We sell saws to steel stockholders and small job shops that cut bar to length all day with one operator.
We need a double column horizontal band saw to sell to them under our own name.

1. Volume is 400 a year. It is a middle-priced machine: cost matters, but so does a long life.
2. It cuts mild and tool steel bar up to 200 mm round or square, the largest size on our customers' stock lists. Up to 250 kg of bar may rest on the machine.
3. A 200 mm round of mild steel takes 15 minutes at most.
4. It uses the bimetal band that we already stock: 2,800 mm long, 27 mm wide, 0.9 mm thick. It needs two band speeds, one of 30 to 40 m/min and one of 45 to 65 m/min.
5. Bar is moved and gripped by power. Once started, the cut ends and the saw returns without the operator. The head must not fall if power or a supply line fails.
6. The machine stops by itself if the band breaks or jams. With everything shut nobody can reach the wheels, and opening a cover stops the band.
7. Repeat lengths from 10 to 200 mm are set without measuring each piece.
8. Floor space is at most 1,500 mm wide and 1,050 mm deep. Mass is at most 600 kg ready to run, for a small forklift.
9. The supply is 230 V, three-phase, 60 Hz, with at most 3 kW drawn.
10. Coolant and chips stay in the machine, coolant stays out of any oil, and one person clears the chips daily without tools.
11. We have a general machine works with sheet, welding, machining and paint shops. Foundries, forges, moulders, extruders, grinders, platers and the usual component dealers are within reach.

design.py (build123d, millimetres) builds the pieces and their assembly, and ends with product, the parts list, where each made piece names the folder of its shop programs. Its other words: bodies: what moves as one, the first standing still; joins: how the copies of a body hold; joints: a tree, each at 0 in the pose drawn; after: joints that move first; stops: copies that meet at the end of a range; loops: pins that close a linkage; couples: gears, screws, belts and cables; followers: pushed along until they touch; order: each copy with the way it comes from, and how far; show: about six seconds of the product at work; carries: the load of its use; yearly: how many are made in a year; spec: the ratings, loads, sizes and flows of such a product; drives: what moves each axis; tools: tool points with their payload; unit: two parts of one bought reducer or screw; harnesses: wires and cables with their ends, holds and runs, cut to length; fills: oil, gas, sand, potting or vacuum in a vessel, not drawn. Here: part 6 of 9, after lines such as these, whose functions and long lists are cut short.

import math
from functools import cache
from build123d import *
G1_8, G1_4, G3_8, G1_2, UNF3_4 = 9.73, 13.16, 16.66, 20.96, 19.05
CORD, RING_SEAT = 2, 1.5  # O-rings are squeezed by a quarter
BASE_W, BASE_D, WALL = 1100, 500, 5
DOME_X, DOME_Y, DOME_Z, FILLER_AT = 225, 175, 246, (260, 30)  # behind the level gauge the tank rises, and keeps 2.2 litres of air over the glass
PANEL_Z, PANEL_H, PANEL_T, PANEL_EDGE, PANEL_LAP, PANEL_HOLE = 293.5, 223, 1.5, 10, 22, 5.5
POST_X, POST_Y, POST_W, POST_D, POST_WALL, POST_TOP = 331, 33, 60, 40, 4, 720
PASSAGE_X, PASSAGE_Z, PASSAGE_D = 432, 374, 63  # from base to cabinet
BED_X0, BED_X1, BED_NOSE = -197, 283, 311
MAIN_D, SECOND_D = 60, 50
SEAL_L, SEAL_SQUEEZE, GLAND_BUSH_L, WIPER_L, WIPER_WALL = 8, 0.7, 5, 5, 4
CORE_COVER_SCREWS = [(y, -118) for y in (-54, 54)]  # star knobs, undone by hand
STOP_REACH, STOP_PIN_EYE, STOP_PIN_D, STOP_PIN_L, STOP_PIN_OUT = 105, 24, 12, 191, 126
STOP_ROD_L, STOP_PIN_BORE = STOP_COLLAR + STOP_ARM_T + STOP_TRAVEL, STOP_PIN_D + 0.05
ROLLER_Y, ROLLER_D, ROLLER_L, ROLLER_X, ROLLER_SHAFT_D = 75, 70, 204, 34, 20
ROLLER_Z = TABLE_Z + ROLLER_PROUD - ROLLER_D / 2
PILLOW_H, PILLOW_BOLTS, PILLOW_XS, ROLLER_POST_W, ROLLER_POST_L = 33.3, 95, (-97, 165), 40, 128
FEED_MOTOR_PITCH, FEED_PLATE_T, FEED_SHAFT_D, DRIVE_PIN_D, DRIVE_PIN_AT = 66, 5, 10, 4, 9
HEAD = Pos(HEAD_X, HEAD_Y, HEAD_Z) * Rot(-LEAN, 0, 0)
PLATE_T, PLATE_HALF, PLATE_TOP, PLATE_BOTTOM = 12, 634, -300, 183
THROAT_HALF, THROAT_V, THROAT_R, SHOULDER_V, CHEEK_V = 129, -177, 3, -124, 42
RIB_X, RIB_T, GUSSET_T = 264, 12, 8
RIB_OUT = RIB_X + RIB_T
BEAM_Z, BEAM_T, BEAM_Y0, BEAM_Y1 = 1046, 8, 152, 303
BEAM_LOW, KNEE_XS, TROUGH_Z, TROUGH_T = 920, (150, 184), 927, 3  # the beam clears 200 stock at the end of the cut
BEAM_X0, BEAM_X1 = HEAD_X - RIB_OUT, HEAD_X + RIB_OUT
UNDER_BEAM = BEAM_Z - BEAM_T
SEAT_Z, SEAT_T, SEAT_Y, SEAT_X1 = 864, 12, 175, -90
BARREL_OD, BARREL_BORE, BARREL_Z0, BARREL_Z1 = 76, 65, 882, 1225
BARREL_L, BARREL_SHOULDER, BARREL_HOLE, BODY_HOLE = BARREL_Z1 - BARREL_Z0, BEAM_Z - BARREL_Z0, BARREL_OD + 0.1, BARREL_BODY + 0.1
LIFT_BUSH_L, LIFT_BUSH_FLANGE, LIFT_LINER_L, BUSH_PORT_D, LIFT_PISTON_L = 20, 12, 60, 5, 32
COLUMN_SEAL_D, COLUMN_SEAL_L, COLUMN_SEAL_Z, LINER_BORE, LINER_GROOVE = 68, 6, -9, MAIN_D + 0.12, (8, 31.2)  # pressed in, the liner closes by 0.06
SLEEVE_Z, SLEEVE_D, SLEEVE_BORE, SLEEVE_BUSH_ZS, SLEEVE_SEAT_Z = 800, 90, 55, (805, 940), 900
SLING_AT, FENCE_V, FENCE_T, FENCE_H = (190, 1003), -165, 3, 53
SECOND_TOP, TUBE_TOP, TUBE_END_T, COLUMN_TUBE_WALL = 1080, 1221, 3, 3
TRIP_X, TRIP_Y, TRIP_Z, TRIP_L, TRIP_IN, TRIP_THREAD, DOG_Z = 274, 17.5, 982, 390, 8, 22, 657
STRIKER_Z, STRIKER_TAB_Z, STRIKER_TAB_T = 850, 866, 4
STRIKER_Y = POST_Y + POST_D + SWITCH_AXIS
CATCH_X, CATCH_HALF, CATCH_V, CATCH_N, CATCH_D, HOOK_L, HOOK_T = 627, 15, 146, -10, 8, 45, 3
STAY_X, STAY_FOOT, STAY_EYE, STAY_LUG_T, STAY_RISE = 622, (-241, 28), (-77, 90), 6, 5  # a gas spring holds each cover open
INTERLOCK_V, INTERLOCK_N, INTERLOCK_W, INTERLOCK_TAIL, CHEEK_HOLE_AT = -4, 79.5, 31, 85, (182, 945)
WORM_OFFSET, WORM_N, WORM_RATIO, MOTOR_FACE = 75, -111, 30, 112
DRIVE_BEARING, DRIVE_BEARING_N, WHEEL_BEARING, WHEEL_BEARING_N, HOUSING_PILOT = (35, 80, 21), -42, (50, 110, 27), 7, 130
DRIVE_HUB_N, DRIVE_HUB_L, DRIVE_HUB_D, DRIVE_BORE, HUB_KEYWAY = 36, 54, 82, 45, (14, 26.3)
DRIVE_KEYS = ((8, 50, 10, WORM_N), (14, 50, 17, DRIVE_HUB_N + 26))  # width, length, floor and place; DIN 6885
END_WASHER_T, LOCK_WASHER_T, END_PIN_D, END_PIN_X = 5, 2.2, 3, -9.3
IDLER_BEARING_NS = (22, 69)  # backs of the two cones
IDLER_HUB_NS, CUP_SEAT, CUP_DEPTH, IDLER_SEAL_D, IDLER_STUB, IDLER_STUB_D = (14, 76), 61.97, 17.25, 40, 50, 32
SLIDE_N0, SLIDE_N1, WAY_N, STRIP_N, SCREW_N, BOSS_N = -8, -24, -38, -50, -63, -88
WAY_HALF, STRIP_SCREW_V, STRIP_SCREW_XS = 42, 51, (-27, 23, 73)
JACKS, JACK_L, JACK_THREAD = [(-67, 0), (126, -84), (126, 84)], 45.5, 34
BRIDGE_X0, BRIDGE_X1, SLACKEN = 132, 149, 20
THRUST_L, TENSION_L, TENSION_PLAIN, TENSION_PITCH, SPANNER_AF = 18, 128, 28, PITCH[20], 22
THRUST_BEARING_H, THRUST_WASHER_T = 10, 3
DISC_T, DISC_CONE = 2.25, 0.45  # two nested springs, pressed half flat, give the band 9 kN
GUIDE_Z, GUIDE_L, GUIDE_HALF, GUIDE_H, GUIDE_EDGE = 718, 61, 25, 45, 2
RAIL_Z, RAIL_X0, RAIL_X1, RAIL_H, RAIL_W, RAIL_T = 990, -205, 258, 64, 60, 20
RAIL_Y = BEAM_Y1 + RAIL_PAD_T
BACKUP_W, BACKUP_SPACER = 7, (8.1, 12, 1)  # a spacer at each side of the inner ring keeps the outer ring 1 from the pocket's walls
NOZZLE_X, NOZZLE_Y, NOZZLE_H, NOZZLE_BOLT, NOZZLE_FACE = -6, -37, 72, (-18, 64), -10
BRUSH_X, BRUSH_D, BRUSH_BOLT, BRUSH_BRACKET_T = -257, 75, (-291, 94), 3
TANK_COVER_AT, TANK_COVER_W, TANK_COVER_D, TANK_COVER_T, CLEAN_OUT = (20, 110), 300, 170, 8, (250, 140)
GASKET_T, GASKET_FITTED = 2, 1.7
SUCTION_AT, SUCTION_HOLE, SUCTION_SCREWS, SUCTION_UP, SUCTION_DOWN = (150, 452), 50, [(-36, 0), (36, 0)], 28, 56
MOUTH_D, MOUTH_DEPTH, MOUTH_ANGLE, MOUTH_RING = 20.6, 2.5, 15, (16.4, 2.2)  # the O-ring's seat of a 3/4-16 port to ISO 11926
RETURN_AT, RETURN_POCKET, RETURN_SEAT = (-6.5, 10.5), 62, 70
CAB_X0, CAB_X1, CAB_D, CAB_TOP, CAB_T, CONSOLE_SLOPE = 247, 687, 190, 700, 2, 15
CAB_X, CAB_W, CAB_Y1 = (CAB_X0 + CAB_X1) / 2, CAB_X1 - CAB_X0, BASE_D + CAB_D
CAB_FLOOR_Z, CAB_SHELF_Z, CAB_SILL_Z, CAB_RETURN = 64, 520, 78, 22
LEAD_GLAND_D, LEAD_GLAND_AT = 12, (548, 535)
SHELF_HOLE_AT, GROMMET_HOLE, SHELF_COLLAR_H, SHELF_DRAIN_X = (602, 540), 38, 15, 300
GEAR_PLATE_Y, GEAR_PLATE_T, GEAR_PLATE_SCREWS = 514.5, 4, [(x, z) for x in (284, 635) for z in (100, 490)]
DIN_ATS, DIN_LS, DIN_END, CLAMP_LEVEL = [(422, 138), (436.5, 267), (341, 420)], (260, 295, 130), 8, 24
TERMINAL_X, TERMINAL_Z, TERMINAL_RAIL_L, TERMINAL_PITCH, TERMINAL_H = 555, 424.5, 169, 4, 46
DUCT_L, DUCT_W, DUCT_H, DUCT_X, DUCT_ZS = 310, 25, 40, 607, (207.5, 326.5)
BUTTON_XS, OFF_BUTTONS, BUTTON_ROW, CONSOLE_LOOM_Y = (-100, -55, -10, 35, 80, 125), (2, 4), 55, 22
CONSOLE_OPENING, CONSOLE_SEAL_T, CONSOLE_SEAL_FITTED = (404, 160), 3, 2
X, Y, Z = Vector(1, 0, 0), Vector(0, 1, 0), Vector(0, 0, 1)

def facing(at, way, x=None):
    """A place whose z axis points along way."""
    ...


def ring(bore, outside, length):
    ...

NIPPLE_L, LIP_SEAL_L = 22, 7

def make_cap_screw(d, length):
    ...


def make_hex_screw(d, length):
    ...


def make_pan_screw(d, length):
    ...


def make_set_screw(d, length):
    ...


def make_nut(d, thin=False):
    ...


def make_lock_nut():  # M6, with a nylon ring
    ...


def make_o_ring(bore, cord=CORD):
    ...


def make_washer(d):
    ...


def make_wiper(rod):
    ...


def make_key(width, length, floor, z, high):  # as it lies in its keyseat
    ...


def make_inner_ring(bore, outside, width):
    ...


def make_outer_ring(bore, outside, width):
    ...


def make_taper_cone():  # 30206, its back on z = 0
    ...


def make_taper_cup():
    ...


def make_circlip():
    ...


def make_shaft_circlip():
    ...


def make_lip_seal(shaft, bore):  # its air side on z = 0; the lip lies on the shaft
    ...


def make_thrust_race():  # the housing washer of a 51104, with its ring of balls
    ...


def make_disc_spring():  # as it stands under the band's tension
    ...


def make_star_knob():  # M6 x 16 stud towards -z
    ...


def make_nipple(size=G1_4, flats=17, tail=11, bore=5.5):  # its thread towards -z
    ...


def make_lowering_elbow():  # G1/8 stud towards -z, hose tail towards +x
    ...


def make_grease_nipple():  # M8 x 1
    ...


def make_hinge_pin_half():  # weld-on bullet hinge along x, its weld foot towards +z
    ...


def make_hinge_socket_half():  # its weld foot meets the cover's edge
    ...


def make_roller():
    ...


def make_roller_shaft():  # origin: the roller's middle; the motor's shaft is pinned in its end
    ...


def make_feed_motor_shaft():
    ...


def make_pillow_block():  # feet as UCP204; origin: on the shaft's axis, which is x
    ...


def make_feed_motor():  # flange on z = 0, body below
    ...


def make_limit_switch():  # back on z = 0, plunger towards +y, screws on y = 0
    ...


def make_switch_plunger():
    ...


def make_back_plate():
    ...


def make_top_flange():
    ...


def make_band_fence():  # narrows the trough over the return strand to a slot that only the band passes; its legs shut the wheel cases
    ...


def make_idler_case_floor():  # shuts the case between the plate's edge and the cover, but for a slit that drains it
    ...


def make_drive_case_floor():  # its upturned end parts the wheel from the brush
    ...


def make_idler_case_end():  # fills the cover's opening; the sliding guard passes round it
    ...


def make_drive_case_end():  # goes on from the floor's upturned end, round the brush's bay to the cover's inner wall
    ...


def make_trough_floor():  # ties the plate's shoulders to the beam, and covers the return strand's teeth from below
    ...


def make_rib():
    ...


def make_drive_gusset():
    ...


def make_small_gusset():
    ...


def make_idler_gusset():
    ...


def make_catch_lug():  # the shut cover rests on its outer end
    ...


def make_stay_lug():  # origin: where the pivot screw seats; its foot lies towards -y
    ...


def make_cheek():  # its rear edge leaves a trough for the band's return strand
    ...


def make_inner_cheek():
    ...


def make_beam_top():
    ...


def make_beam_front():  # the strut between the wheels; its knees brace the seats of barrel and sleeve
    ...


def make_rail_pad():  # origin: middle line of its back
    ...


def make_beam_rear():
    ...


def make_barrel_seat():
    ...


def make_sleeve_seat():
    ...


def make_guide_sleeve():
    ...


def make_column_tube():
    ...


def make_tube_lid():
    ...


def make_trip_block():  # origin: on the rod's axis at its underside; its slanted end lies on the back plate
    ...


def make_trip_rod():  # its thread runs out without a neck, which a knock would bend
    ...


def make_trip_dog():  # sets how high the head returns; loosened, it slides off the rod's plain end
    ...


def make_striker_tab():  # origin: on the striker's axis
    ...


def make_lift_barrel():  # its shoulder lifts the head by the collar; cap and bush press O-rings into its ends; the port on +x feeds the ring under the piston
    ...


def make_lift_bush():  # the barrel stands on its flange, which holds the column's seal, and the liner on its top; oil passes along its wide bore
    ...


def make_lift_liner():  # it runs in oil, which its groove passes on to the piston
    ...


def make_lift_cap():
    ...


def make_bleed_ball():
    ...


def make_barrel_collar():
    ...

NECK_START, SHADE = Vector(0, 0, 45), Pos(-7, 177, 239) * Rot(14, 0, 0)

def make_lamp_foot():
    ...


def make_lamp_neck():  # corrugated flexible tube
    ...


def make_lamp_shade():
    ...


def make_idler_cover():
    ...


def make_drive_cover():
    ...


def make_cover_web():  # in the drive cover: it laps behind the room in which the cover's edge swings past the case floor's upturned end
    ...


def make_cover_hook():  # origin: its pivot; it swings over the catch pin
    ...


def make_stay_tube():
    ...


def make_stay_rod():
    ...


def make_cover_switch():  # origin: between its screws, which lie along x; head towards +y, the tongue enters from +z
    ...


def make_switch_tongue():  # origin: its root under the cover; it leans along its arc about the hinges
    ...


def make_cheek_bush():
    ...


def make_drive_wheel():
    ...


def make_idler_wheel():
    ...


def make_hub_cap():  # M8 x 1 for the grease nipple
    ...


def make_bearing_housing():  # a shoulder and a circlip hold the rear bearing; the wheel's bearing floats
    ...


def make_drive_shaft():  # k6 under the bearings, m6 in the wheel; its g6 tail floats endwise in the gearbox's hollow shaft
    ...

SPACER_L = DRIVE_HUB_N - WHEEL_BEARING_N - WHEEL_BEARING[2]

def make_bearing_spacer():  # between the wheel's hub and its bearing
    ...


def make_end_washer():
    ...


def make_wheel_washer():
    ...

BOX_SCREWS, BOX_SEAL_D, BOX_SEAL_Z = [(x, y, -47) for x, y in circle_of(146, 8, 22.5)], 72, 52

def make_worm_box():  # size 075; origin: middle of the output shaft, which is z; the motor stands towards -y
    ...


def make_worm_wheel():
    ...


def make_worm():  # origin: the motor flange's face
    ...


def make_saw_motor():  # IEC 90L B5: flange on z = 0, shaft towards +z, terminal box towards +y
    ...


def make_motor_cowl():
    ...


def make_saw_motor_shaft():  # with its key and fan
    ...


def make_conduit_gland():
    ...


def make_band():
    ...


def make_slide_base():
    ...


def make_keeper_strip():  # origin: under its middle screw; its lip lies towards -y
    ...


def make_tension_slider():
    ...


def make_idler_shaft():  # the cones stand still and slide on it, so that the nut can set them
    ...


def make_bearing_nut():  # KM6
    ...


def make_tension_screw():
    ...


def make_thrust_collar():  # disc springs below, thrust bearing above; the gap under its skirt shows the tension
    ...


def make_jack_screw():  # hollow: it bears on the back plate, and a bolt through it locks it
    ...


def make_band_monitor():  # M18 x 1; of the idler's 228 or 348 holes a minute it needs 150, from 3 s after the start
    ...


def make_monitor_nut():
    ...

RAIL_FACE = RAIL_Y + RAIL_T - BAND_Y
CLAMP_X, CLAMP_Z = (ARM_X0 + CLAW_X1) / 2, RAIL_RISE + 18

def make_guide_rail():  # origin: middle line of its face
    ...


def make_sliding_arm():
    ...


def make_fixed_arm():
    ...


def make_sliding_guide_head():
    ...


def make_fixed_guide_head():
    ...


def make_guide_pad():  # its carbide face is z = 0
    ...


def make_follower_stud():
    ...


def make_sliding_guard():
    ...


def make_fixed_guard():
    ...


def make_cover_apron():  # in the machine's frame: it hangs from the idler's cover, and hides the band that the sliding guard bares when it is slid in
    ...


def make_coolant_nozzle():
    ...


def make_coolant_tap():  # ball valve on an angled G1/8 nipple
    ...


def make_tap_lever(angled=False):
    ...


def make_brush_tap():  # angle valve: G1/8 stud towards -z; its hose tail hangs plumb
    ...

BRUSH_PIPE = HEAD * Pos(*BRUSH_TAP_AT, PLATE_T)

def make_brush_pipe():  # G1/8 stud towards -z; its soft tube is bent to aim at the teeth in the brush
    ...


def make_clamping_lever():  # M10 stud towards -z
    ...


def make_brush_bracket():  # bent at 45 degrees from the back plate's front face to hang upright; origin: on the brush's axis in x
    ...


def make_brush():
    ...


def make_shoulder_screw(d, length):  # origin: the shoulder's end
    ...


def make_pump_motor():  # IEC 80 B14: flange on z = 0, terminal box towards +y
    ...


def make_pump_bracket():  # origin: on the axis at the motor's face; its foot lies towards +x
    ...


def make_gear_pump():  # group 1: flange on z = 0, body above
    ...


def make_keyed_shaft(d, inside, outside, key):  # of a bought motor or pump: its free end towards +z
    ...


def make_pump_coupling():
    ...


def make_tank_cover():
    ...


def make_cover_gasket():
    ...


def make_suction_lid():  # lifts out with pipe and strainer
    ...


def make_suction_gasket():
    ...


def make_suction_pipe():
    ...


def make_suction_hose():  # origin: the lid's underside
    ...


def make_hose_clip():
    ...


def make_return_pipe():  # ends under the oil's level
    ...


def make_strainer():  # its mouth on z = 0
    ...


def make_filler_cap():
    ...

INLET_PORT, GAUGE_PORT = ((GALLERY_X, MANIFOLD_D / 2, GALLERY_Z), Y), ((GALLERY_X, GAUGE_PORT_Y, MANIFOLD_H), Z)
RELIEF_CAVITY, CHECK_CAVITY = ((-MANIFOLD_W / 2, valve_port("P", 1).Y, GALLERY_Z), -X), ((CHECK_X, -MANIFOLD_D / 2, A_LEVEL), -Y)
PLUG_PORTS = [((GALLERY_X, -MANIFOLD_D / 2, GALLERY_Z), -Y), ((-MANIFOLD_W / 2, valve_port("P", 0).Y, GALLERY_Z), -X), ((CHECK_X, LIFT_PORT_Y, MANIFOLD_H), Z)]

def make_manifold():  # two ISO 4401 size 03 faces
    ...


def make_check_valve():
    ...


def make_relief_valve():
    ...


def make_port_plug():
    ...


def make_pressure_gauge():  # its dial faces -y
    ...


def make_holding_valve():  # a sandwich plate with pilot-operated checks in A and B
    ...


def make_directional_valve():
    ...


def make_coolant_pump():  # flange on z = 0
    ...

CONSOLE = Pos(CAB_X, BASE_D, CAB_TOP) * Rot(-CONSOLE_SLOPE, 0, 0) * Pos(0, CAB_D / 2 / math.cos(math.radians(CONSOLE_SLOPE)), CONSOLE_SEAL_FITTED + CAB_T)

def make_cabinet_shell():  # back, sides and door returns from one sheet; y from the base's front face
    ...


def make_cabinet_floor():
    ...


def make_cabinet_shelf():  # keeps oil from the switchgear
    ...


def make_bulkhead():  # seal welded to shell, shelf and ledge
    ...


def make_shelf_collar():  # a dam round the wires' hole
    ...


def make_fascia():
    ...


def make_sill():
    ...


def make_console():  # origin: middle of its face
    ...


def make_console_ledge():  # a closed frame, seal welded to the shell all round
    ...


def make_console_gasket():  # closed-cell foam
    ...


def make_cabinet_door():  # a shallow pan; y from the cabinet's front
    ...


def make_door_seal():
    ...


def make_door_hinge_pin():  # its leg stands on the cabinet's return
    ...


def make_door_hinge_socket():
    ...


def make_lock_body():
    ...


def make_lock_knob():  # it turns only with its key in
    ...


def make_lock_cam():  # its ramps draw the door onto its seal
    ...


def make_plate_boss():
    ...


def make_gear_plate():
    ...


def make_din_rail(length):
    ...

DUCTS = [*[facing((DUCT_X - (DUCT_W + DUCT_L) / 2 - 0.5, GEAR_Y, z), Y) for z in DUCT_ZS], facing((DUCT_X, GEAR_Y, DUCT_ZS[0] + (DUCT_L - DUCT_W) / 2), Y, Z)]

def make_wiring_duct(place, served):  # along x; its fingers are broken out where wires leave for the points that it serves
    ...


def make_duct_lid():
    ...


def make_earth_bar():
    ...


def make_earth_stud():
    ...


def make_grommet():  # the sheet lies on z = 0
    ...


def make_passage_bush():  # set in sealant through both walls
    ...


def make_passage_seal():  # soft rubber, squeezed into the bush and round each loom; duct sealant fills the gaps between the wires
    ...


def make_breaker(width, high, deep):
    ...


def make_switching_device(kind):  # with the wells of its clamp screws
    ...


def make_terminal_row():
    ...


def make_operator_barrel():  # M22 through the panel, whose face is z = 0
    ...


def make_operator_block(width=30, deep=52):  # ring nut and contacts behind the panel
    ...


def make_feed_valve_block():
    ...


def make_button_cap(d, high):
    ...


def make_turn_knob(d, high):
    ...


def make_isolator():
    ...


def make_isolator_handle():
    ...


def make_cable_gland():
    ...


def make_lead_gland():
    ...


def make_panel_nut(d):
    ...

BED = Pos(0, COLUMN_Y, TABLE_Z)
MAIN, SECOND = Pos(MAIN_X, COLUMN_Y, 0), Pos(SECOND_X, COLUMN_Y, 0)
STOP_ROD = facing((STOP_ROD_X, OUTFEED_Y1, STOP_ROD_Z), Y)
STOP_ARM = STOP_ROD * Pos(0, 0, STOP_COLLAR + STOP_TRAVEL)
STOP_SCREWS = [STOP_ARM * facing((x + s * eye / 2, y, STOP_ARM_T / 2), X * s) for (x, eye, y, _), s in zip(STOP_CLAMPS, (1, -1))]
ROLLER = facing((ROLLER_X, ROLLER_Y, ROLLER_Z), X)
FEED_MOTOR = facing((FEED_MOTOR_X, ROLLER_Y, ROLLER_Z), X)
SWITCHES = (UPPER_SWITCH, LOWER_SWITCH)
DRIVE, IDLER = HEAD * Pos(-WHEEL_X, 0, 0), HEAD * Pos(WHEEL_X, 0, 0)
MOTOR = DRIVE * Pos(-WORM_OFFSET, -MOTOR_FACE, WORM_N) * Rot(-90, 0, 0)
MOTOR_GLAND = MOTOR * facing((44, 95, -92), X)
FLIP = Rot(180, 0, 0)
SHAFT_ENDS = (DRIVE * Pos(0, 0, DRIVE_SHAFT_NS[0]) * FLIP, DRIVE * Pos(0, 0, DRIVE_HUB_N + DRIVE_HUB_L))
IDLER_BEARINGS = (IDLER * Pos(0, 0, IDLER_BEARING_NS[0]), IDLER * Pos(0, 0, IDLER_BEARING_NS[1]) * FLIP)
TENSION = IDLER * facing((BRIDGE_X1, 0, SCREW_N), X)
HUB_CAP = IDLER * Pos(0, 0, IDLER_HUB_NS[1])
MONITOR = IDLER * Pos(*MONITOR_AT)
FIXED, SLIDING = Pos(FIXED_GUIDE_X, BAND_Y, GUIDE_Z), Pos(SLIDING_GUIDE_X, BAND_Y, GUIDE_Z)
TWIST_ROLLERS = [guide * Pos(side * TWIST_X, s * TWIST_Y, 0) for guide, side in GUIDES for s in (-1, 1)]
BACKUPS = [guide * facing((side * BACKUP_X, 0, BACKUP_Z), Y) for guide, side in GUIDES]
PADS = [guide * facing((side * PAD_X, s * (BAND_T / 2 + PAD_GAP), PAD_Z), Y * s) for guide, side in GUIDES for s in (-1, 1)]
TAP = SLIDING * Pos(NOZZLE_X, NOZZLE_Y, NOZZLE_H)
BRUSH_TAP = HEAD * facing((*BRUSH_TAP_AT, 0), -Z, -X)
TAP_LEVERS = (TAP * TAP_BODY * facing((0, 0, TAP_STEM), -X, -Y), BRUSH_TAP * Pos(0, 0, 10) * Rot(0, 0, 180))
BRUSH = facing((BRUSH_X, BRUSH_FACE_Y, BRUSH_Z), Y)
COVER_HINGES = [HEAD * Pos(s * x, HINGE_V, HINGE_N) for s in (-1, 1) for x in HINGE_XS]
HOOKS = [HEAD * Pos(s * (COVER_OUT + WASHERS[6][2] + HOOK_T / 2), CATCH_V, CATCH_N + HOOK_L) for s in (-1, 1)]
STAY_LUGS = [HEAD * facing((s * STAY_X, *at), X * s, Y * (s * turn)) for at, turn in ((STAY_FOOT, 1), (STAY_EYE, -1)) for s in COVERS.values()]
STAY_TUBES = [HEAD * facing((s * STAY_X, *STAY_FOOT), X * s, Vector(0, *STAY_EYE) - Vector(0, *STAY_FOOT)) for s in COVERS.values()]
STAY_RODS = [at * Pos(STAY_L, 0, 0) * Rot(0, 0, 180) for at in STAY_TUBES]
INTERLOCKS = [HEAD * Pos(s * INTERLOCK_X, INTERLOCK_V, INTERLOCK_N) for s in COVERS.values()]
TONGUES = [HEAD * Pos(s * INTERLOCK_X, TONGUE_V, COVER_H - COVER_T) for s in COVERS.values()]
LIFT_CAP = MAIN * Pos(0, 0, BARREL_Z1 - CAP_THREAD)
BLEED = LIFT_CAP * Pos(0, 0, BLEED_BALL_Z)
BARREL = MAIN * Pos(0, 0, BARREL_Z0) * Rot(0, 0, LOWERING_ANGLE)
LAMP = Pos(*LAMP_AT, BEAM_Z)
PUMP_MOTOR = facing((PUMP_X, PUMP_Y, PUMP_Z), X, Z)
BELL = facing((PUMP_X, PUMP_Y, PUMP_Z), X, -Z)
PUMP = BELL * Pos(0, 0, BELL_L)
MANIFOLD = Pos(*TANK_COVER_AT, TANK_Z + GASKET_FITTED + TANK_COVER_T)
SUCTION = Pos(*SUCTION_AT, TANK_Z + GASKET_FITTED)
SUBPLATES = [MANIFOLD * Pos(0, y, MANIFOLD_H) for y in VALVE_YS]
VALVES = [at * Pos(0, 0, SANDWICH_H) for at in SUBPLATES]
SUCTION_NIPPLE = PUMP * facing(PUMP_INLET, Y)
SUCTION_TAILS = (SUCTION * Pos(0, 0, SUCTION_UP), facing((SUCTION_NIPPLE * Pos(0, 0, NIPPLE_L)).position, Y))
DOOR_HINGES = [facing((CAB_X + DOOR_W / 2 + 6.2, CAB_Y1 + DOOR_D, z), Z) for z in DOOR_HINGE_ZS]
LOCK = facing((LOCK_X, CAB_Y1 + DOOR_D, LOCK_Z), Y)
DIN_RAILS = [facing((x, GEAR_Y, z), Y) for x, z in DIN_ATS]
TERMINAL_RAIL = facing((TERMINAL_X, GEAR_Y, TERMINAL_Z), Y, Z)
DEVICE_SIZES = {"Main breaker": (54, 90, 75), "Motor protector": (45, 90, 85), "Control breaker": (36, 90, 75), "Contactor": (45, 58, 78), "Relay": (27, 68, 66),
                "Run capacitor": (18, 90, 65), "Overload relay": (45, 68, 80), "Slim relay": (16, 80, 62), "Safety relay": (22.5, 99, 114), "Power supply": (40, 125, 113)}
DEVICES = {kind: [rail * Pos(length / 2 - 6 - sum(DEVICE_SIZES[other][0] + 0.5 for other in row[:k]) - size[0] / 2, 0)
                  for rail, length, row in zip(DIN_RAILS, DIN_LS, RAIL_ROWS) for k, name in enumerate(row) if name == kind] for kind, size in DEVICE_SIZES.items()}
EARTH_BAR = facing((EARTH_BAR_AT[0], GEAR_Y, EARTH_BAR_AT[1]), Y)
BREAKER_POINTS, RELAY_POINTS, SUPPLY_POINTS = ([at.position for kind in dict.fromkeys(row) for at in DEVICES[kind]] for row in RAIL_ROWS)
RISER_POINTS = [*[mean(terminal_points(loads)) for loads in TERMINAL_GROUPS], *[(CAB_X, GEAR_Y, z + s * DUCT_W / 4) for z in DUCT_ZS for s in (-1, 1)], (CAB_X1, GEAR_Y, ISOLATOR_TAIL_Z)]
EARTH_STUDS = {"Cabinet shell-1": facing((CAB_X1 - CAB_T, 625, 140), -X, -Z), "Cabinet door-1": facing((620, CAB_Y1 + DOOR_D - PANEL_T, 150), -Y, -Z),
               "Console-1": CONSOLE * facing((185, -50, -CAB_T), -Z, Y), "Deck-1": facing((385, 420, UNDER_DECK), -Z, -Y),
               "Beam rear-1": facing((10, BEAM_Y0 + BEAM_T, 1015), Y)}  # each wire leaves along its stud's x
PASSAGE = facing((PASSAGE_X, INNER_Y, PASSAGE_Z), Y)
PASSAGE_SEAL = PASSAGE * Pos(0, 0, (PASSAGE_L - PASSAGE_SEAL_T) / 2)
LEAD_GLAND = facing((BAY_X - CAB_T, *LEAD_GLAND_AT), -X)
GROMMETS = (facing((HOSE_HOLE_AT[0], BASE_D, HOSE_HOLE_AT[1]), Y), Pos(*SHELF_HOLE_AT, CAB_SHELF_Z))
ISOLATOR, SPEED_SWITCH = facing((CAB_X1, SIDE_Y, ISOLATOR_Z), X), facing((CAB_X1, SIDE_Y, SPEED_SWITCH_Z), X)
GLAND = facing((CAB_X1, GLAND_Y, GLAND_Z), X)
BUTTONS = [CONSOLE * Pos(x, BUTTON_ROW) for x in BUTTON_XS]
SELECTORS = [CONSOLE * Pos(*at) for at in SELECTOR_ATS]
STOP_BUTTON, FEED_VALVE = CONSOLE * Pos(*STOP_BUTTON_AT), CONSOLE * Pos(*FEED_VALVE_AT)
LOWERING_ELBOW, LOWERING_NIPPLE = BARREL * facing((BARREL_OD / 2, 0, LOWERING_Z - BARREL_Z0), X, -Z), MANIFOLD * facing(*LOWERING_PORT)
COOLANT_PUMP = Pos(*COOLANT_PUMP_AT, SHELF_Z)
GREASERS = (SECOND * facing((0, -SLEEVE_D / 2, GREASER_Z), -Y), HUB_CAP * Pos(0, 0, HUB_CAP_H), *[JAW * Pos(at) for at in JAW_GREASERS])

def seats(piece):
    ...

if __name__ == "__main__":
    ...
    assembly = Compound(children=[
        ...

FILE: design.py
        STOP_ROD * Pos(0, 0, STOP_ROD_L) * ring(8.4, 30, 3),  # Stop washer-1
        facing((TRIP_X - 24, TRIP_Y, DOG_Z), -X) * make_star_knob(),  # Star knob-1
        BED * facing((BED_X1 + 2, *CORE_COVER_SCREWS[0]), X) * make_star_knob(),  # Star knob-2
        BED * facing((BED_X1 + 2, *CORE_COVER_SCREWS[1]), X) * make_star_knob(),  # Star knob-3
        STOP_ARM * Pos(-STOP_REACH, 0, -STOP_PIN_OUT) * ring(0, STOP_PIN_D, STOP_PIN_L),  # Stop pin-1
        ROLLER * make_roller(),  # Roller-1
        ROLLER * make_roller_shaft(),  # Roller shaft-1
        *[Pos(x, ROLLER_Y, ROLLER_Z) * make_pillow_block() for x in PILLOW_XS],  # Pillow block
        *[facing((x - 15.5, ROLLER_Y, ROLLER_Z), X) * ring(ROLLER_SHAFT_D, 28.2, 31) for x in PILLOW_XS],  # Pillow block ring
        FEED_MOTOR * make_feed_motor(),  # Feed motor-1
        FEED_MOTOR * make_feed_motor_shaft(),  # Feed motor shaft-1
        FEED_MOTOR * facing((-ROLLER_SHAFT_D / 2, 0, DRIVE_PIN_AT), X) * ring(0, DRIVE_PIN_D, ROLLER_SHAFT_D),  # Drive pin-1
        *[at * make_limit_switch() for at in SWITCHES],  # Limit switch
        *[at * make_switch_plunger() for at in SWITCHES],  # Switch plunger

        HEAD * make_back_plate(),  # Back plate-1
        HEAD * Pos(0, PLATE_TOP, PLATE_T) * make_top_flange(),  # Top flange-1
        HEAD * Pos(0, FENCE_V, PLATE_T) * make_band_fence(),  # Band fence-1
        HEAD * Pos(0, 0, PLATE_T) * make_drive_case_floor(),  # Drive case floor-1
        HEAD * Pos(0, 0, PLATE_T) * make_idler_case_floor(),  # Idler case floor-1
        HEAD * make_drive_case_end(),  # Drive case end-1
        HEAD * make_idler_case_end(),  # Idler case end-1
        *[HEAD * Pos(x, 0, 0) * make_rib() for x in (-RIB_OUT, RIB_X)],  # Rib
        HEAD * Pos(-RIB_OUT, -162, 0) * make_drive_gusset(),  # Drive gusset-1
        HEAD * Pos(-RIB_OUT, -50, 0) * make_small_gusset(),  # Small gusset-1
        HEAD * Pos(RIB_OUT, SHOULDER_V, 0) * make_idler_gusset(),  # Idler gusset-1
        *[HEAD * Pos(s * CATCH_X, CATCH_V, 0) * make_catch_lug() for s in (-1, 1)],  # Catch lug
        *[HEAD * facing((s * (CATCH_X - CATCH_HALF), CATCH_V, CATCH_N), X * s) * ring(0, CATCH_D, 40) for s in (-1, 1)],  # Catch pin
        *[Pos(x, 0, 0) * make_cheek() for x in (BEAM_X0, BEAM_X1 - RIB_T)],  # Cheek
        Pos(SEAT_X1, 0, 0) * make_inner_cheek(),  # Inner cheek-1
        Pos(0, 0, UNDER_BEAM) * make_beam_top(),  # Beam top-1
        Pos(0, BEAM_Y1 - BEAM_T, 0) * make_beam_front(),  # Beam front-1
        Pos(0, BEAM_Y1, RAIL_Z) * make_rail_pad(),  # Rail pad-1
        Pos(0, BEAM_Y0, 0) * make_beam_rear(),  # Beam rear-1
        Pos(0, 0, TROUGH_Z) * make_trough_floor(),  # Trough floor-1
        Pos(0, 0, SEAT_Z) * make_barrel_seat(),  # Barrel seat-1
        Pos(0, 0, SLEEVE_SEAT_Z) * make_sleeve_seat(),  # Sleeve seat-1
        SECOND * Pos(0, 0, SLEEVE_Z) * make_guide_sleeve(),  # Guide sleeve-1
        *[SECOND * Pos(0, 0, z) * ring(SECOND_D + 0.06, SLEEVE_BORE + 0.06, 40) for z in SLEEVE_BUSH_ZS],  # Sleeve bush
        SECOND * Pos(0, 0, BEAM_Z) * make_column_tube(),  # Column tube-1
        SECOND * Pos(0, 0, TUBE_TOP - TUBE_END_T) * make_tube_lid(),  # Tube end-1
        Pos(TRIP_X, TRIP_Y, TRIP_Z) * make_trip_block(),  # Trip block-1
        Pos(TRIP_X, TRIP_Y, TRIP_Z) * make_trip_rod(),  # Trip rod-1
        Pos(TRIP_X, TRIP_Y, TRIP_Z) * FLIP * make_nut(16),  # Nut M16-1
        Pos(TRIP_X, TRIP_Y, DOG_Z) * make_trip_dog(),  # Trip dog-1
        Pos(POST_X, STRIKER_Y, STRIKER_TAB_Z) * make_striker_tab(),  # Striker tab-1
        BARREL * make_lift_barrel(),  # Lift barrel-1
        BARREL * make_lift_bush(),  # Lift bush-1
        BARREL * Pos(0, 0, LIFT_BUSH_L) * make_lift_liner(),  # Lift liner bush-1
        BARREL * Pos(0, 0, COLUMN_SEAL_Z) * ring(MAIN_D - 2 * SEAL_SQUEEZE, COLUMN_SEAL_D, COLUMN_SEAL_L),  # Column seal-1
        BARREL * Pos(0, 0, RING_SEAT / 2) * make_o_ring(BARREL_BORE + 1),  # Lift bush O-ring-1
        BARREL * Pos(0, 0, BARREL_L - RING_SEAT / 2) * make_o_ring(BARREL_BORE + 1),  # Cap O-ring-1
        BARREL * Pos(0, 0, -LIFT_BUSH_FLANGE - WIPER_L) * make_wiper(MAIN_D),  # Main wiper-1
        SECOND * Pos(0, 0, SLEEVE_Z) * make_wiper(SECOND_D),  # Second wiper-1
        *[at * make_grease_nipple() for at in GREASERS],  # Grease nipple
        LOWERING_ELBOW * make_lowering_elbow(),  # Lowering elbow-1

        LOWERING_NIPPLE * make_nipple(G1_4, 17, 7, 3.5),  # Lowering nipple-1
        LIFT_CAP * make_lift_cap(),  # Lift cap-1
        BLEED * make_bleed_ball(),  # Bleed ball-1
        MAIN * Pos(0, 0, BEAM_Z) * make_barrel_collar(),  # Barrel collar-1
        LAMP * make_lamp_foot(),  # Lamp foot-1
        LAMP * make_lamp_neck(),  # Lamp neck-1
        LAMP * SHADE * make_lamp_shade(),  # Lamp shade-1
        LAMP * SHADE * Pos(0, 0, -89) * ring(0, 70, 3),  # Lamp glass-1
        HEAD * make_drive_cover(),  # Drive cover-1
        HEAD * make_cover_web(),  # Cover web-1
        HEAD * make_idler_cover(),  # Idler cover-1
        Pos(0, 0, 0) * make_cover_apron(),  # Cover apron-1
        *[at * make_hinge_pin_half() for at in COVER_HINGES],  # Hinge pin half
        *[at * make_hinge_socket_half() for at in COVER_HINGES],  # Hinge socket half
        *[at * make_cover_hook() for at in HOOKS],  # Cover hook
        *[at * make_stay_lug() for at in STAY_LUGS],  # Stay lug
        *[at * make_shoulder_screw(8, 2 * STAY_RISE) for at in STAY_TUBES + STAY_RODS],  # Stay screw
        *[at * make_stay_tube() for at in STAY_TUBES],  # Gas spring tube
        *[at * make_stay_rod() for at in STAY_RODS],  # Gas spring rod
        *[at * make_cover_switch() for at in INTERLOCKS],  # Cover switch
        *[at * make_switch_tongue() for at in TONGUES],  # Switch tongue
        *[facing((x, *CHEEK_HOLE_AT), way) * make_cheek_bush() for x, way in ((BEAM_X0, X), (BEAM_X1, -X))],  # Cheek grommet

        DRIVE * make_bearing_housing(),  # Bearing housing-1
        DRIVE * Pos(0, 0, DRIVE_BEARING_N) * make_outer_ring(*DRIVE_BEARING),  # Drive bearing outer-1
        DRIVE * Pos(0, 0, DRIVE_BEARING_N) * make_inner_ring(*DRIVE_BEARING),  # Drive bearing inner-1
        DRIVE * Pos(0, 0, WHEEL_BEARING_N) * make_outer_ring(*WHEEL_BEARING),  # Wheel bearing outer-1
        DRIVE * Pos(0, 0, WHEEL_BEARING_N) * make_inner_ring(*WHEEL_BEARING),  # Wheel bearing inner-1
        DRIVE * make_drive_shaft(),  # Drive shaft-1
        DRIVE * Pos(0, 0, DRIVE_HUB_N - SPACER_L) * make_bearing_spacer(),  # Bearing spacer-1
        DRIVE * Pos(0, 0, DRIVE_BEARING_N) * FLIP * make_circlip(),  # Circlip-1
        DRIVE * Pos(0, 0, DRIVE_BEARING_N) * FLIP * make_shaft_circlip(),  # Shaft circlip-1
        DRIVE * make_key(*DRIVE_KEYS[0], 7),  # Gearbox key-1
        DRIVE * make_key(*DRIVE_KEYS[1], 9),  # Wheel key-1
        *[at * Pos(END_PIN_X, 0, -9.5) * ring(0, END_PIN_D, 12) for at in SHAFT_ENDS],  # End pin
        SHAFT_ENDS[0] * make_end_washer(),  # End washer-1
        SHAFT_ENDS[1] * make_wheel_washer(),  # Wheel washer-1
        *[at * Pos(0, 0, END_WASHER_T) * ring(10.2, 18.1, LOCK_WASHER_T) for at in SHAFT_ENDS],  # Lock washer
        DRIVE * make_drive_wheel(),  # Drive wheel-1
        DRIVE * Pos(0, 0, WORM_N) * make_worm_box(),  # Worm box-1
        *[DRIVE * Pos(x, y, WORM_N + z) * FLIP * make_cap_screw(6, 16) for x, y, z in BOX_SCREWS],  # Worm box screw
        *[DRIVE * Pos(0, 0, WORM_N) * Rot(turn, 0, 0) * Pos(0, 0, -BOX_SEAL_Z - LIP_SEAL_L) * make_lip_seal(45, BOX_SEAL_D) for turn in (0, 180)],  # Worm box seal
        DRIVE * Pos(0, 0, WORM_N) * make_worm_wheel(),  # Worm wheel-1
        MOTOR * make_worm(),  # Worm-1
        MOTOR * make_saw_motor(),  # Saw motor-1
        MOTOR * make_motor_cowl(),  # Saw motor cowl-1
        MOTOR * make_saw_motor_shaft(),  # Saw motor shaft-1
        MOTOR_GLAND * make_conduit_gland(),  # Saw motor gland-1
        Pos(0, 0, 0) * make_band(),  # Band-1

        IDLER * make_slide_base(),  # Slide base-1
        *[IDLER * Pos(x, v, 0) * FLIP * Rot(0, 0, 30) * make_jack_screw() for x, v in JACKS],  # Jack screw
        *[IDLER * Pos(STRIP_SCREW_XS[1], s * STRIP_SCREW_V, WAY_N) * Rot(0, 0, 90 - 90 * s) * make_keeper_strip() for s in (-1, 1)],  # Keeper strip
        IDLER * make_tension_slider(),  # Tension slider-1
        TENSION * make_thrust_collar(),  # Thrust collar-1
        *[TENSION * Pos(0, 0, k * DISC_T) * make_disc_spring() for k in (0, 1)],  # Disc spring
        TENSION * Pos(0, 0, THRUST_L - THRUST_BEARING_H) * make_thrust_race(),  # Thrust bearing-1
        TENSION * Pos(0, 0, THRUST_L) * FLIP * ring(20, 35, THRUST_WASHER_T),  # Thrust bearing washer-1
        TENSION * Pos(0, 0, THRUST_L) * make_tension_screw(),  # Tension screw-1
        *[TENSION * Pos(0, 0, BRIDGE_X0 - BRIDGE_X1 - 0.5 - 10 * k) * Rot(0, 0, 20 * k) * make_nut(20, True) for k in (1, 2)],  # Thin nut M20
        IDLER * make_idler_shaft(),  # Idler shaft-1
        *[at * make_taper_cone() for at in IDLER_BEARINGS],  # Idler bearing cone
        *[at * make_taper_cup() for at in IDLER_BEARINGS],  # Idler bearing cup
        IDLER * Pos(0, 0, IDLER_BEARING_NS[1]) * make_bearing_nut(),  # Bearing nut-1
        IDLER * make_idler_wheel(),  # Idler wheel-1
        IDLER * Pos(0, 0, IDLER_HUB_NS[0]) * make_lip_seal(IDLER_SEAL_D, round(CUP_SEAT)),  # Hub seal-1
        HUB_CAP * make_hub_cap(),  # Hub cap-1
        MONITOR * make_band_monitor(),  # Band monitor-1
        *[at * make_monitor_nut() for at in (MONITOR * FLIP, MONITOR * Pos(0, 0, PLATE_T))],  # Monitor nut

        Pos(0, RAIL_Y + RAIL_T, RAIL_Z) * make_guide_rail(),  # Guide rail-1
        FIXED * make_fixed_arm(),  # Fixed arm-1
        SLIDING * make_sliding_arm(),  # Sliding arm-1
        FIXED * make_fixed_guide_head(),  # Fixed guide head-1
        SLIDING * make_sliding_guide_head(),  # Sliding guide head-1
        *[at * make_guide_pad() for at in PADS],  # Guide pad
        *[at * make_follower_stud() for at in TWIST_ROLLERS],  # Twist roller stud
        *[at * Pos(0, 0, 4) * ring(10.05, 22, 14) for at in TWIST_ROLLERS],  # Twist roller
        *[at * Pos(0, 0, -GUIDE_HALF) * ring(0, 8, 2 * GUIDE_HALF) for at in BACKUPS],  # Back-up pin
        *[at * Pos(0, 0, -BACKUP_W / 2) * make_inner_ring(8, 22, BACKUP_W) for at in BACKUPS],  # Back-up bearing inner
        *[at * Pos(0, 0, -BACKUP_W / 2) * make_outer_ring(8, 22, BACKUP_W) for at in BACKUPS],  # Back-up bearing outer
        *[at * facing((0, 0, s * BACKUP_W / 2), Z * s) * ring(*BACKUP_SPACER) for at in BACKUPS for s in (-1, 1)],  # Back-up spacer
        FIXED * make_fixed_guard(),  # Fixed guard-1
        SLIDING * make_sliding_guard(),  # Sliding guard-1
        SLIDING * facing((CLAMP_X, RAIL_FACE + 50, CLAMP_Z), Y) * make_clamping_lever(),  # Clamping lever-1
        STOP_SCREWS[0] * make_clamping_lever(),  # Clamping lever-2
        SLIDING * make_coolant_nozzle(),  # Coolant nozzle-1
        SLIDING * facing((0, *NOZZLE_BOLT), X) * ring(6.4, 12, 7),  # Nozzle spacer-1
        TAP * make_coolant_tap(),  # Coolant tap-1
        TAP_LEVERS[0] * make_tap_lever(),  # Coolant tap lever-1
        BRUSH_TAP * make_brush_tap(),  # Brush tap-1
        TAP_LEVERS[1] * make_tap_lever(angled=True),  # Brush tap lever-1
        BRUSH_PIPE * make_brush_pipe(),  # Brush nozzle-1
        Pos(BRUSH_X, 0, 0) * make_brush_bracket(),  # Brush bracket-1
        BRUSH * Pos(0, 0, 0.1) * make_brush(),  # Wire brush-1
        BRUSH * make_shoulder_screw(10, 16),  # Brush screw-1

        PUMP_MOTOR * make_pump_motor(),  # Pump motor-1
        BELL * make_keyed_shaft(19, 60, 40, 6),  # Pump motor shaft-1
        BELL * make_pump_bracket(),  # Pump bracket-1
        BELL * Pos(0, 0, 11) * make_pump_coupling(),  # Pump coupling-1
        BELL * facing((19.9, 0, 26), X) * make_set_screw(5, 8),  # Set screw M5x8-1
        PUMP * make_gear_pump(),  # Gear pump-1
        PUMP * FLIP * make_keyed_shaft(10, 40, 29, 3),  # Gear pump shaft-1
        SUCTION_NIPPLE * make_nipple(G3_8, 22, G3_8, 12),  # Suction nipple-1
        SUCTION * make_suction_hose(),  # Suction hose-1
        *[at * make_hose_clip() for at in SUCTION_TAILS],  # Hose clip
        SUCTION * Pos(0, 0, -(GASKET_T + GASKET_FITTED) / 2) * make_suction_gasket(),  # Suction gasket-1
        SUCTION * make_suction_lid(),  # Suction lid-1
        SUCTION * make_suction_pipe(),  # Suction pipe-1
        SUCTION * Pos(0, 0, 10 - SUCTION_DOWN) * make_strainer(),  # Suction strainer-1
        MANIFOLD * Pos(0, 0, -TANK_COVER_T - (GASKET_T + GASKET_FITTED) / 2) * make_cover_gasket(),  # Cover gasket-1
        MANIFOLD * Pos(0, 0, -TANK_COVER_T) * make_tank_cover(),  # Tank cover-1
        MANIFOLD * Pos(*RETURN_AT) * make_return_pipe(),  # Return pipe-1
        Pos(*FILLER_AT, DOME_Z) * make_filler_cap(),  # Filler cap-1
        MANIFOLD * make_manifold(),  # Manifold-1
        MANIFOLD * Pos(*RETURN_AT, RING_SEAT / 2) * make_o_ring(RETURN_POCKET + 4),  # Manifold O-ring-1
        MANIFOLD * facing(*RELIEF_CAVITY) * make_relief_valve(),  # Relief valve-1
        MANIFOLD * facing(*CHECK_CAVITY) * make_check_valve(),  # Check valve-1
        *[MANIFOLD * facing(*cavity) * Pos(0, 0, -MOUTH_RING[1] / 2) * make_o_ring(*MOUTH_RING) for cavity in (RELIEF_CAVITY, CHECK_CAVITY)],  # Cartridge O-ring
        *[MANIFOLD * facing(*port) * make_port_plug() for port in PLUG_PORTS],  # Port plug
        MANIFOLD * facing(*GAUGE_PORT) * make_pressure_gauge(),  # Pressure gauge-1
        *[at * make_holding_valve() for at in SUBPLATES],  # Holding valve
        *[at * make_directional_valve() for at in VALVES],  # Directional valve
        COOLANT_PUMP * make_coolant_pump(),  # Coolant pump-1

        Pos(0, BASE_D, 0) * make_cabinet_shell(),  # Cabinet shell-1
        Pos(CAB_X, BASE_D, CAB_FLOOR_Z) * make_cabinet_floor(),  # Cabinet floor-1
        Pos(CAB_X, BASE_D, CAB_SHELF_Z) * make_cabinet_shelf(),  # Cabinet shelf-1
        Pos(0, 0, 0) * make_bulkhead(),  # Bulkhead-1
        Pos(CAB_X, CAB_Y1, 0) * make_fascia(),  # Fascia-1
        Pos(CAB_X, CAB_Y1, 0) * make_sill(),  # Sill-1
        CONSOLE * make_console(),  # Console-1
        CONSOLE * Pos(0, 0, -CAB_T - (CONSOLE_SEAL_T + CONSOLE_SEAL_FITTED) / 2) * make_console_gasket(),  # Console gasket-1
        CONSOLE * Pos(0, 0, -CAB_T - CONSOLE_SEAL_FITTED) * make_console_ledge(),  # Console ledge-1
        Pos(*SHELF_HOLE_AT, CAB_SHELF_Z + CAB_T) * make_shelf_collar(),  # Shelf collar-1
        Pos(CAB_X, CAB_Y1, 0) * make_cabinet_door(),  # Cabinet door-1
        Pos(CAB_X, CAB_Y1, 0) * make_door_seal(),  # Door seal-1
        *[at * make_door_hinge_pin() for at in DOOR_HINGES],  # Door hinge pin
        *[at * make_door_hinge_socket() for at in DOOR_HINGES],  # Door hinge socket
        LOCK * make_lock_body(),  # Lock body-1
        LOCK * Pos(0, 0, -PANEL_T) * FLIP * make_panel_nut(19),  # Lock nut-1
        LOCK * make_lock_knob(),  # Lock knob-1
        LOCK * make_lock_cam(),  # Lock cam-1
        *[facing((x, BASE_D + CAB_T, z), Y) * make_plate_boss() for x, z in GEAR_PLATE_SCREWS],  # Plate boss
        Pos(0, GEAR_PLATE_Y, 0) * make_gear_plate(),  # Mounting plate-1
        DIN_RAILS[0] * make_din_rail(DIN_LS[0]),  # DIN rail-1
        DIN_RAILS[1] * make_din_rail(DIN_LS[1]),  # Contactor rail-1
        DIN_RAILS[2] * make_din_rail(DIN_LS[2]),  # Supply rail-1
        TERMINAL_RAIL * make_din_rail(TERMINAL_RAIL_L),  # Terminal rail-1
        *[at * make_breaker(*DEVICE_SIZES["Main breaker"]) for at in DEVICES["Main breaker"]],  # Main breaker
        *[at * make_breaker(*DEVICE_SIZES["Motor protector"]) for at in DEVICES["Motor protector"]],  # Motor protector
        *[at * make_breaker(*DEVICE_SIZES["Control breaker"]) for at in DEVICES["Control breaker"]],  # Control breaker
        *[at * make_switching_device("Contactor") for at in DEVICES["Contactor"]],  # Contactor
        *[at * make_switching_device("Relay") for at in DEVICES["Relay"]],  # Relay
        *[at * make_switching_device("Slim relay") for at in DEVICES["Slim relay"]],  # Slim relay
        *[at * make_switching_device("Overload relay") for at in DEVICES["Overload relay"]],  # Overload relay
        *[at * make_switching_device("Safety relay") for at in DEVICES["Safety relay"]],  # Safety relay
        *[at * make_switching_device("Power supply") for at in DEVICES["Power supply"]],  # Power supply
        *[at * make_switching_device("Run capacitor") for at in DEVICES["Run capacitor"]],  # Run capacitor
        TERMINAL_RAIL * make_terminal_row(),  # Terminal row-1
        DUCTS[0] * make_wiring_duct(DUCTS[0], BREAKER_POINTS + RELAY_POINTS),  # Lower duct-1
        DUCTS[1] * make_wiring_duct(DUCTS[1], RELAY_POINTS + SUPPLY_POINTS),  # Upper duct-1
        DUCTS[2] * make_wiring_duct(DUCTS[2], RISER_POINTS),  # Riser duct-1
        *[at * Pos(0, 0, DUCT_H) * make_duct_lid() for at in DUCTS],  # Duct lid
        EARTH_BAR * make_earth_bar(),  # Earth bar-1
        *[at * make_earth_stud() for at in EARTH_STUDS.values()],  # Earth stud
        *[at * make_grommet() for at in GROMMETS],  # Grommet
        PASSAGE * make_passage_bush(),  # Passage bush-1
        PASSAGE * Pos(0, 0, WALL + CAB_T) * make_panel_nut(PASSAGE_D),  # Passage nut-1
        PASSAGE_SEAL * make_passage_seal(),  # Passage seal-1
        LEAD_GLAND * make_lead_gland(),  # Lead gland-1
        LEAD_GLAND * Pos(0, 0, -CAB_T) * FLIP * make_panel_nut(LEAD_GLAND_D),  # Lead gland nut-1
        ISOLATOR * make_isolator(),  # Isolator-1
        ISOLATOR * make_isolator_handle(),  # Isolator handle-1
        ISOLATOR * make_operator_block(43, 48),  # Isolator block-1
        SPEED_SWITCH * make_operator_barrel(),  # Speed switch-1
        SPEED_SWITCH * make_turn_knob(30, 22),  # Speed knob-1
        SPEED_SWITCH * make_operator_block(43, 70),  # Speed switch block-1
        GLAND * make_cable_gland(),  # Cable gland-1
        GLAND * Pos(0, 0, -CAB_T) * FLIP * make_panel_nut(20),  # Gland nut-1
        *[at * make_operator_barrel() for at in BUTTONS],  # Push button
        *[at * make_button_cap(22, 13) for k, at in enumerate(BUTTONS, 1) if k not in OFF_BUTTONS],  # Push button cap
        *[BUTTONS[k - 1] * make_button_cap(22, 13) for k in OFF_BUTTONS],  # Stop button cap
        *[at * make_operator_block() for at in BUTTONS],  # Push button block
        SELECTORS[1] * make_operator_barrel(),  # Selector-1
        SELECTORS[1] * make_turn_knob(26, 20),  # Selector knob-1
        SELECTORS[1] * make_operator_block(),  # Selector block-1
        *[at * make_operator_barrel() for at in SELECTORS[::2]],  # Jog switch
        *[at * make_turn_knob(26, 20) for at in SELECTORS[::2]],  # Jog switch knob
        *[at * make_operator_block() for at in SELECTORS[::2]],  # Jog switch block
        STOP_BUTTON * make_operator_barrel(),  # Emergency stop-1
        STOP_BUTTON * make_button_cap(40, 24),  # Emergency stop head-1
        STOP_BUTTON * make_operator_block(),  # Emergency stop block-1
        FEED_VALVE * make_operator_barrel(),  # Feed valve-1
        FEED_VALVE * make_turn_knob(46, 28),  # Feed valve knob-1
        FEED_VALVE * make_feed_valve_block(),  # Feed valve block-1

        *[at * make_hex_screw(6, 12) for at in seats("Bolt M6x12")],  # Bolt M6x12
        *[at * make_hex_screw(6, 30) for at in seats("Bolt M6x30")],  # Bolt M6x30
        *[at * make_hex_screw(8, 16) for at in seats("Bolt M8x16")],  # Bolt M8x16
        *[at * make_hex_screw(8, 20) for at in seats("Bolt M8x20")],  # Bolt M8x20
        *[at * make_hex_screw(8, 25) for at in seats("Bolt M8x25")],  # Bolt M8x25
        *[at * make_hex_screw(8, 50) for at in seats("Bolt M8x50")],  # Bolt M8x50
        *[at * make_hex_screw(10, 25) for at in seats("Bolt M10x25")],  # Bolt M10x25
        *[at * make_hex_screw(10, 30) for at in seats("Bolt M10x30")],  # Bolt M10x30
        *[at * make_hex_screw(10, 50) for at in seats("Bolt M10x50")],  # Bolt M10x50
        *[at * make_hex_screw(12, 45) for at in seats("Bolt M12x45")],  # Bolt M12x45
        *[at * make_hex_screw(12, 60) for at in seats("Bolt M12x60")],  # Bolt M12x60
        *[at * make_cap_screw(5, 14) for at in seats("Cap screw M5x14")],  # Cap screw M5x14
        *[at * make_cap_screw(5, 95) for at in seats("Cap screw M5x95")],  # Cap screw M5x95
        *[at * make_cap_screw(6, 8) for at in seats("Cap screw M6x8")],  # Cap screw M6x8
        *[at * make_cap_screw(6, 16) for at in seats("Cap screw M6x16")],  # Cap screw M6x16
        *[at * make_cap_screw(6, 20) for at in seats("Cap screw M6x20")],  # Cap screw M6x20
        *[at * make_cap_screw(6, 25) for at in seats("Cap screw M6x25")],  # Cap screw M6x25
        *[at * make_cap_screw(6, 70) for at in seats("Cap screw M6x70")],  # Cap screw M6x70
        *[at * make_cap_screw(8, 16) for at in seats("Cap screw M8x16")],  # Cap screw M8x16
        *[at * make_cap_screw(8, 20) for at in seats("Cap screw M8x20")],  # Cap screw M8x20
        *[at * make_cap_screw(8, 25) for at in seats("Cap screw M8x25")],  # Cap screw M8x25
        *[at * make_cap_screw(8, 35) for at in seats("Cap screw M8x35")],  # Cap screw M8x35
        *[at * make_cap_screw(8, 50) for at in seats("Cap screw M8x50")],  # Cap screw M8x50
        *[at * make_cap_screw(10, 30) for at in seats("Cap screw M10x30")],  # Cap screw M10x30
        *[at * make_hex_screw(6, 30) for at in seats("Guide bolt M6x30")],  # Guide bolt M6x30
        *[at * make_nut(6) for at in seats("Guide nut M6")],  # Guide nut M6
        *[at * make_cap_screw(6, 16) for at in seats("Guide screw M6x16")],  # Guide screw M6x16
        *[at * make_nut(6) for at in seats("Earth nut M6")],  # Earth nut M6
        *[at * make_lock_nut() for at in seats("Lock nut M6")],  # Lock nut M6
        *[at * make_nut(6) for at in seats("Nut M6")],  # Nut M6
        *[at * make_nut(8) for at in seats("Nut M8")],  # Nut M8
        *[at * make_nut(10) for at in seats("Nut M10")],  # Nut M10
        *[at * make_hex_screw(10, 25) for at in seats("Painted bolt M10x25")],  # Painted bolt M10x25

        *[at * make_cap_screw(8, 20) for at in seats("Painted screw M8x20")],  # Painted screw M8x20
        *[at * make_cap_screw(8, 35) for at in seats("Painted screw M8x35")],  # Painted screw M8x35
        *[at * make_pan_screw(4, 6) for at in seats("Pan screw M4x6")],  # Pan screw M4x6
        *[at * make_pan_screw(4, 8) for at in seats("Pan screw M4x8")],  # Pan screw M4x8
        *[at * make_pan_screw(4, 30) for at in seats("Pan screw M4x30")],  # Pan screw M4x30
        *[at * make_pan_screw(4, 40) for at in seats("Pan screw M4x40")],  # Pan screw M4x40
        *[at * make_pan_screw(5, 8) for at in seats("Pan screw M5x8")],  # Pan screw M5x8
        *[at * make_pan_screw(5, 10) for at in seats("Pan screw M5x10")],  # Pan screw M5x10
        *[at * make_pan_screw(5, 25) for at in seats("Pan screw M5x25")],  # Pan screw M5x25
        *[at * make_pan_screw(6, 10) for at in seats("Pan screw M6x10")],  # Pan screw M6x10
        *[at * make_pan_screw(6, 12) for at in seats("Pan screw M6x12")],  # Pan screw M6x12
        *[at * make_pan_screw(6, 16) for at in seats("Pan screw M6x16")],  # Pan screw M6x16
        *[at * make_set_screw(4, 12) for at in seats("Set screw M4x12")],  # Set screw M4x12
        *[at * make_washer(6) for at in seats("Washer M6")],  # Washer M6
        *[at * make_washer(8) for at in seats("Washer M8")],  # Washer M8
        *[at * make_washer(12) for at in seats("Washer M12")],  # Washer M12
    ])


# ================================================================ product
def each(piece, count, first=1):
    return [f"{piece}-{k}" for k in range(first, first + count)]


def ones(*pieces):
    return [f"{piece}-1" for piece in pieces]
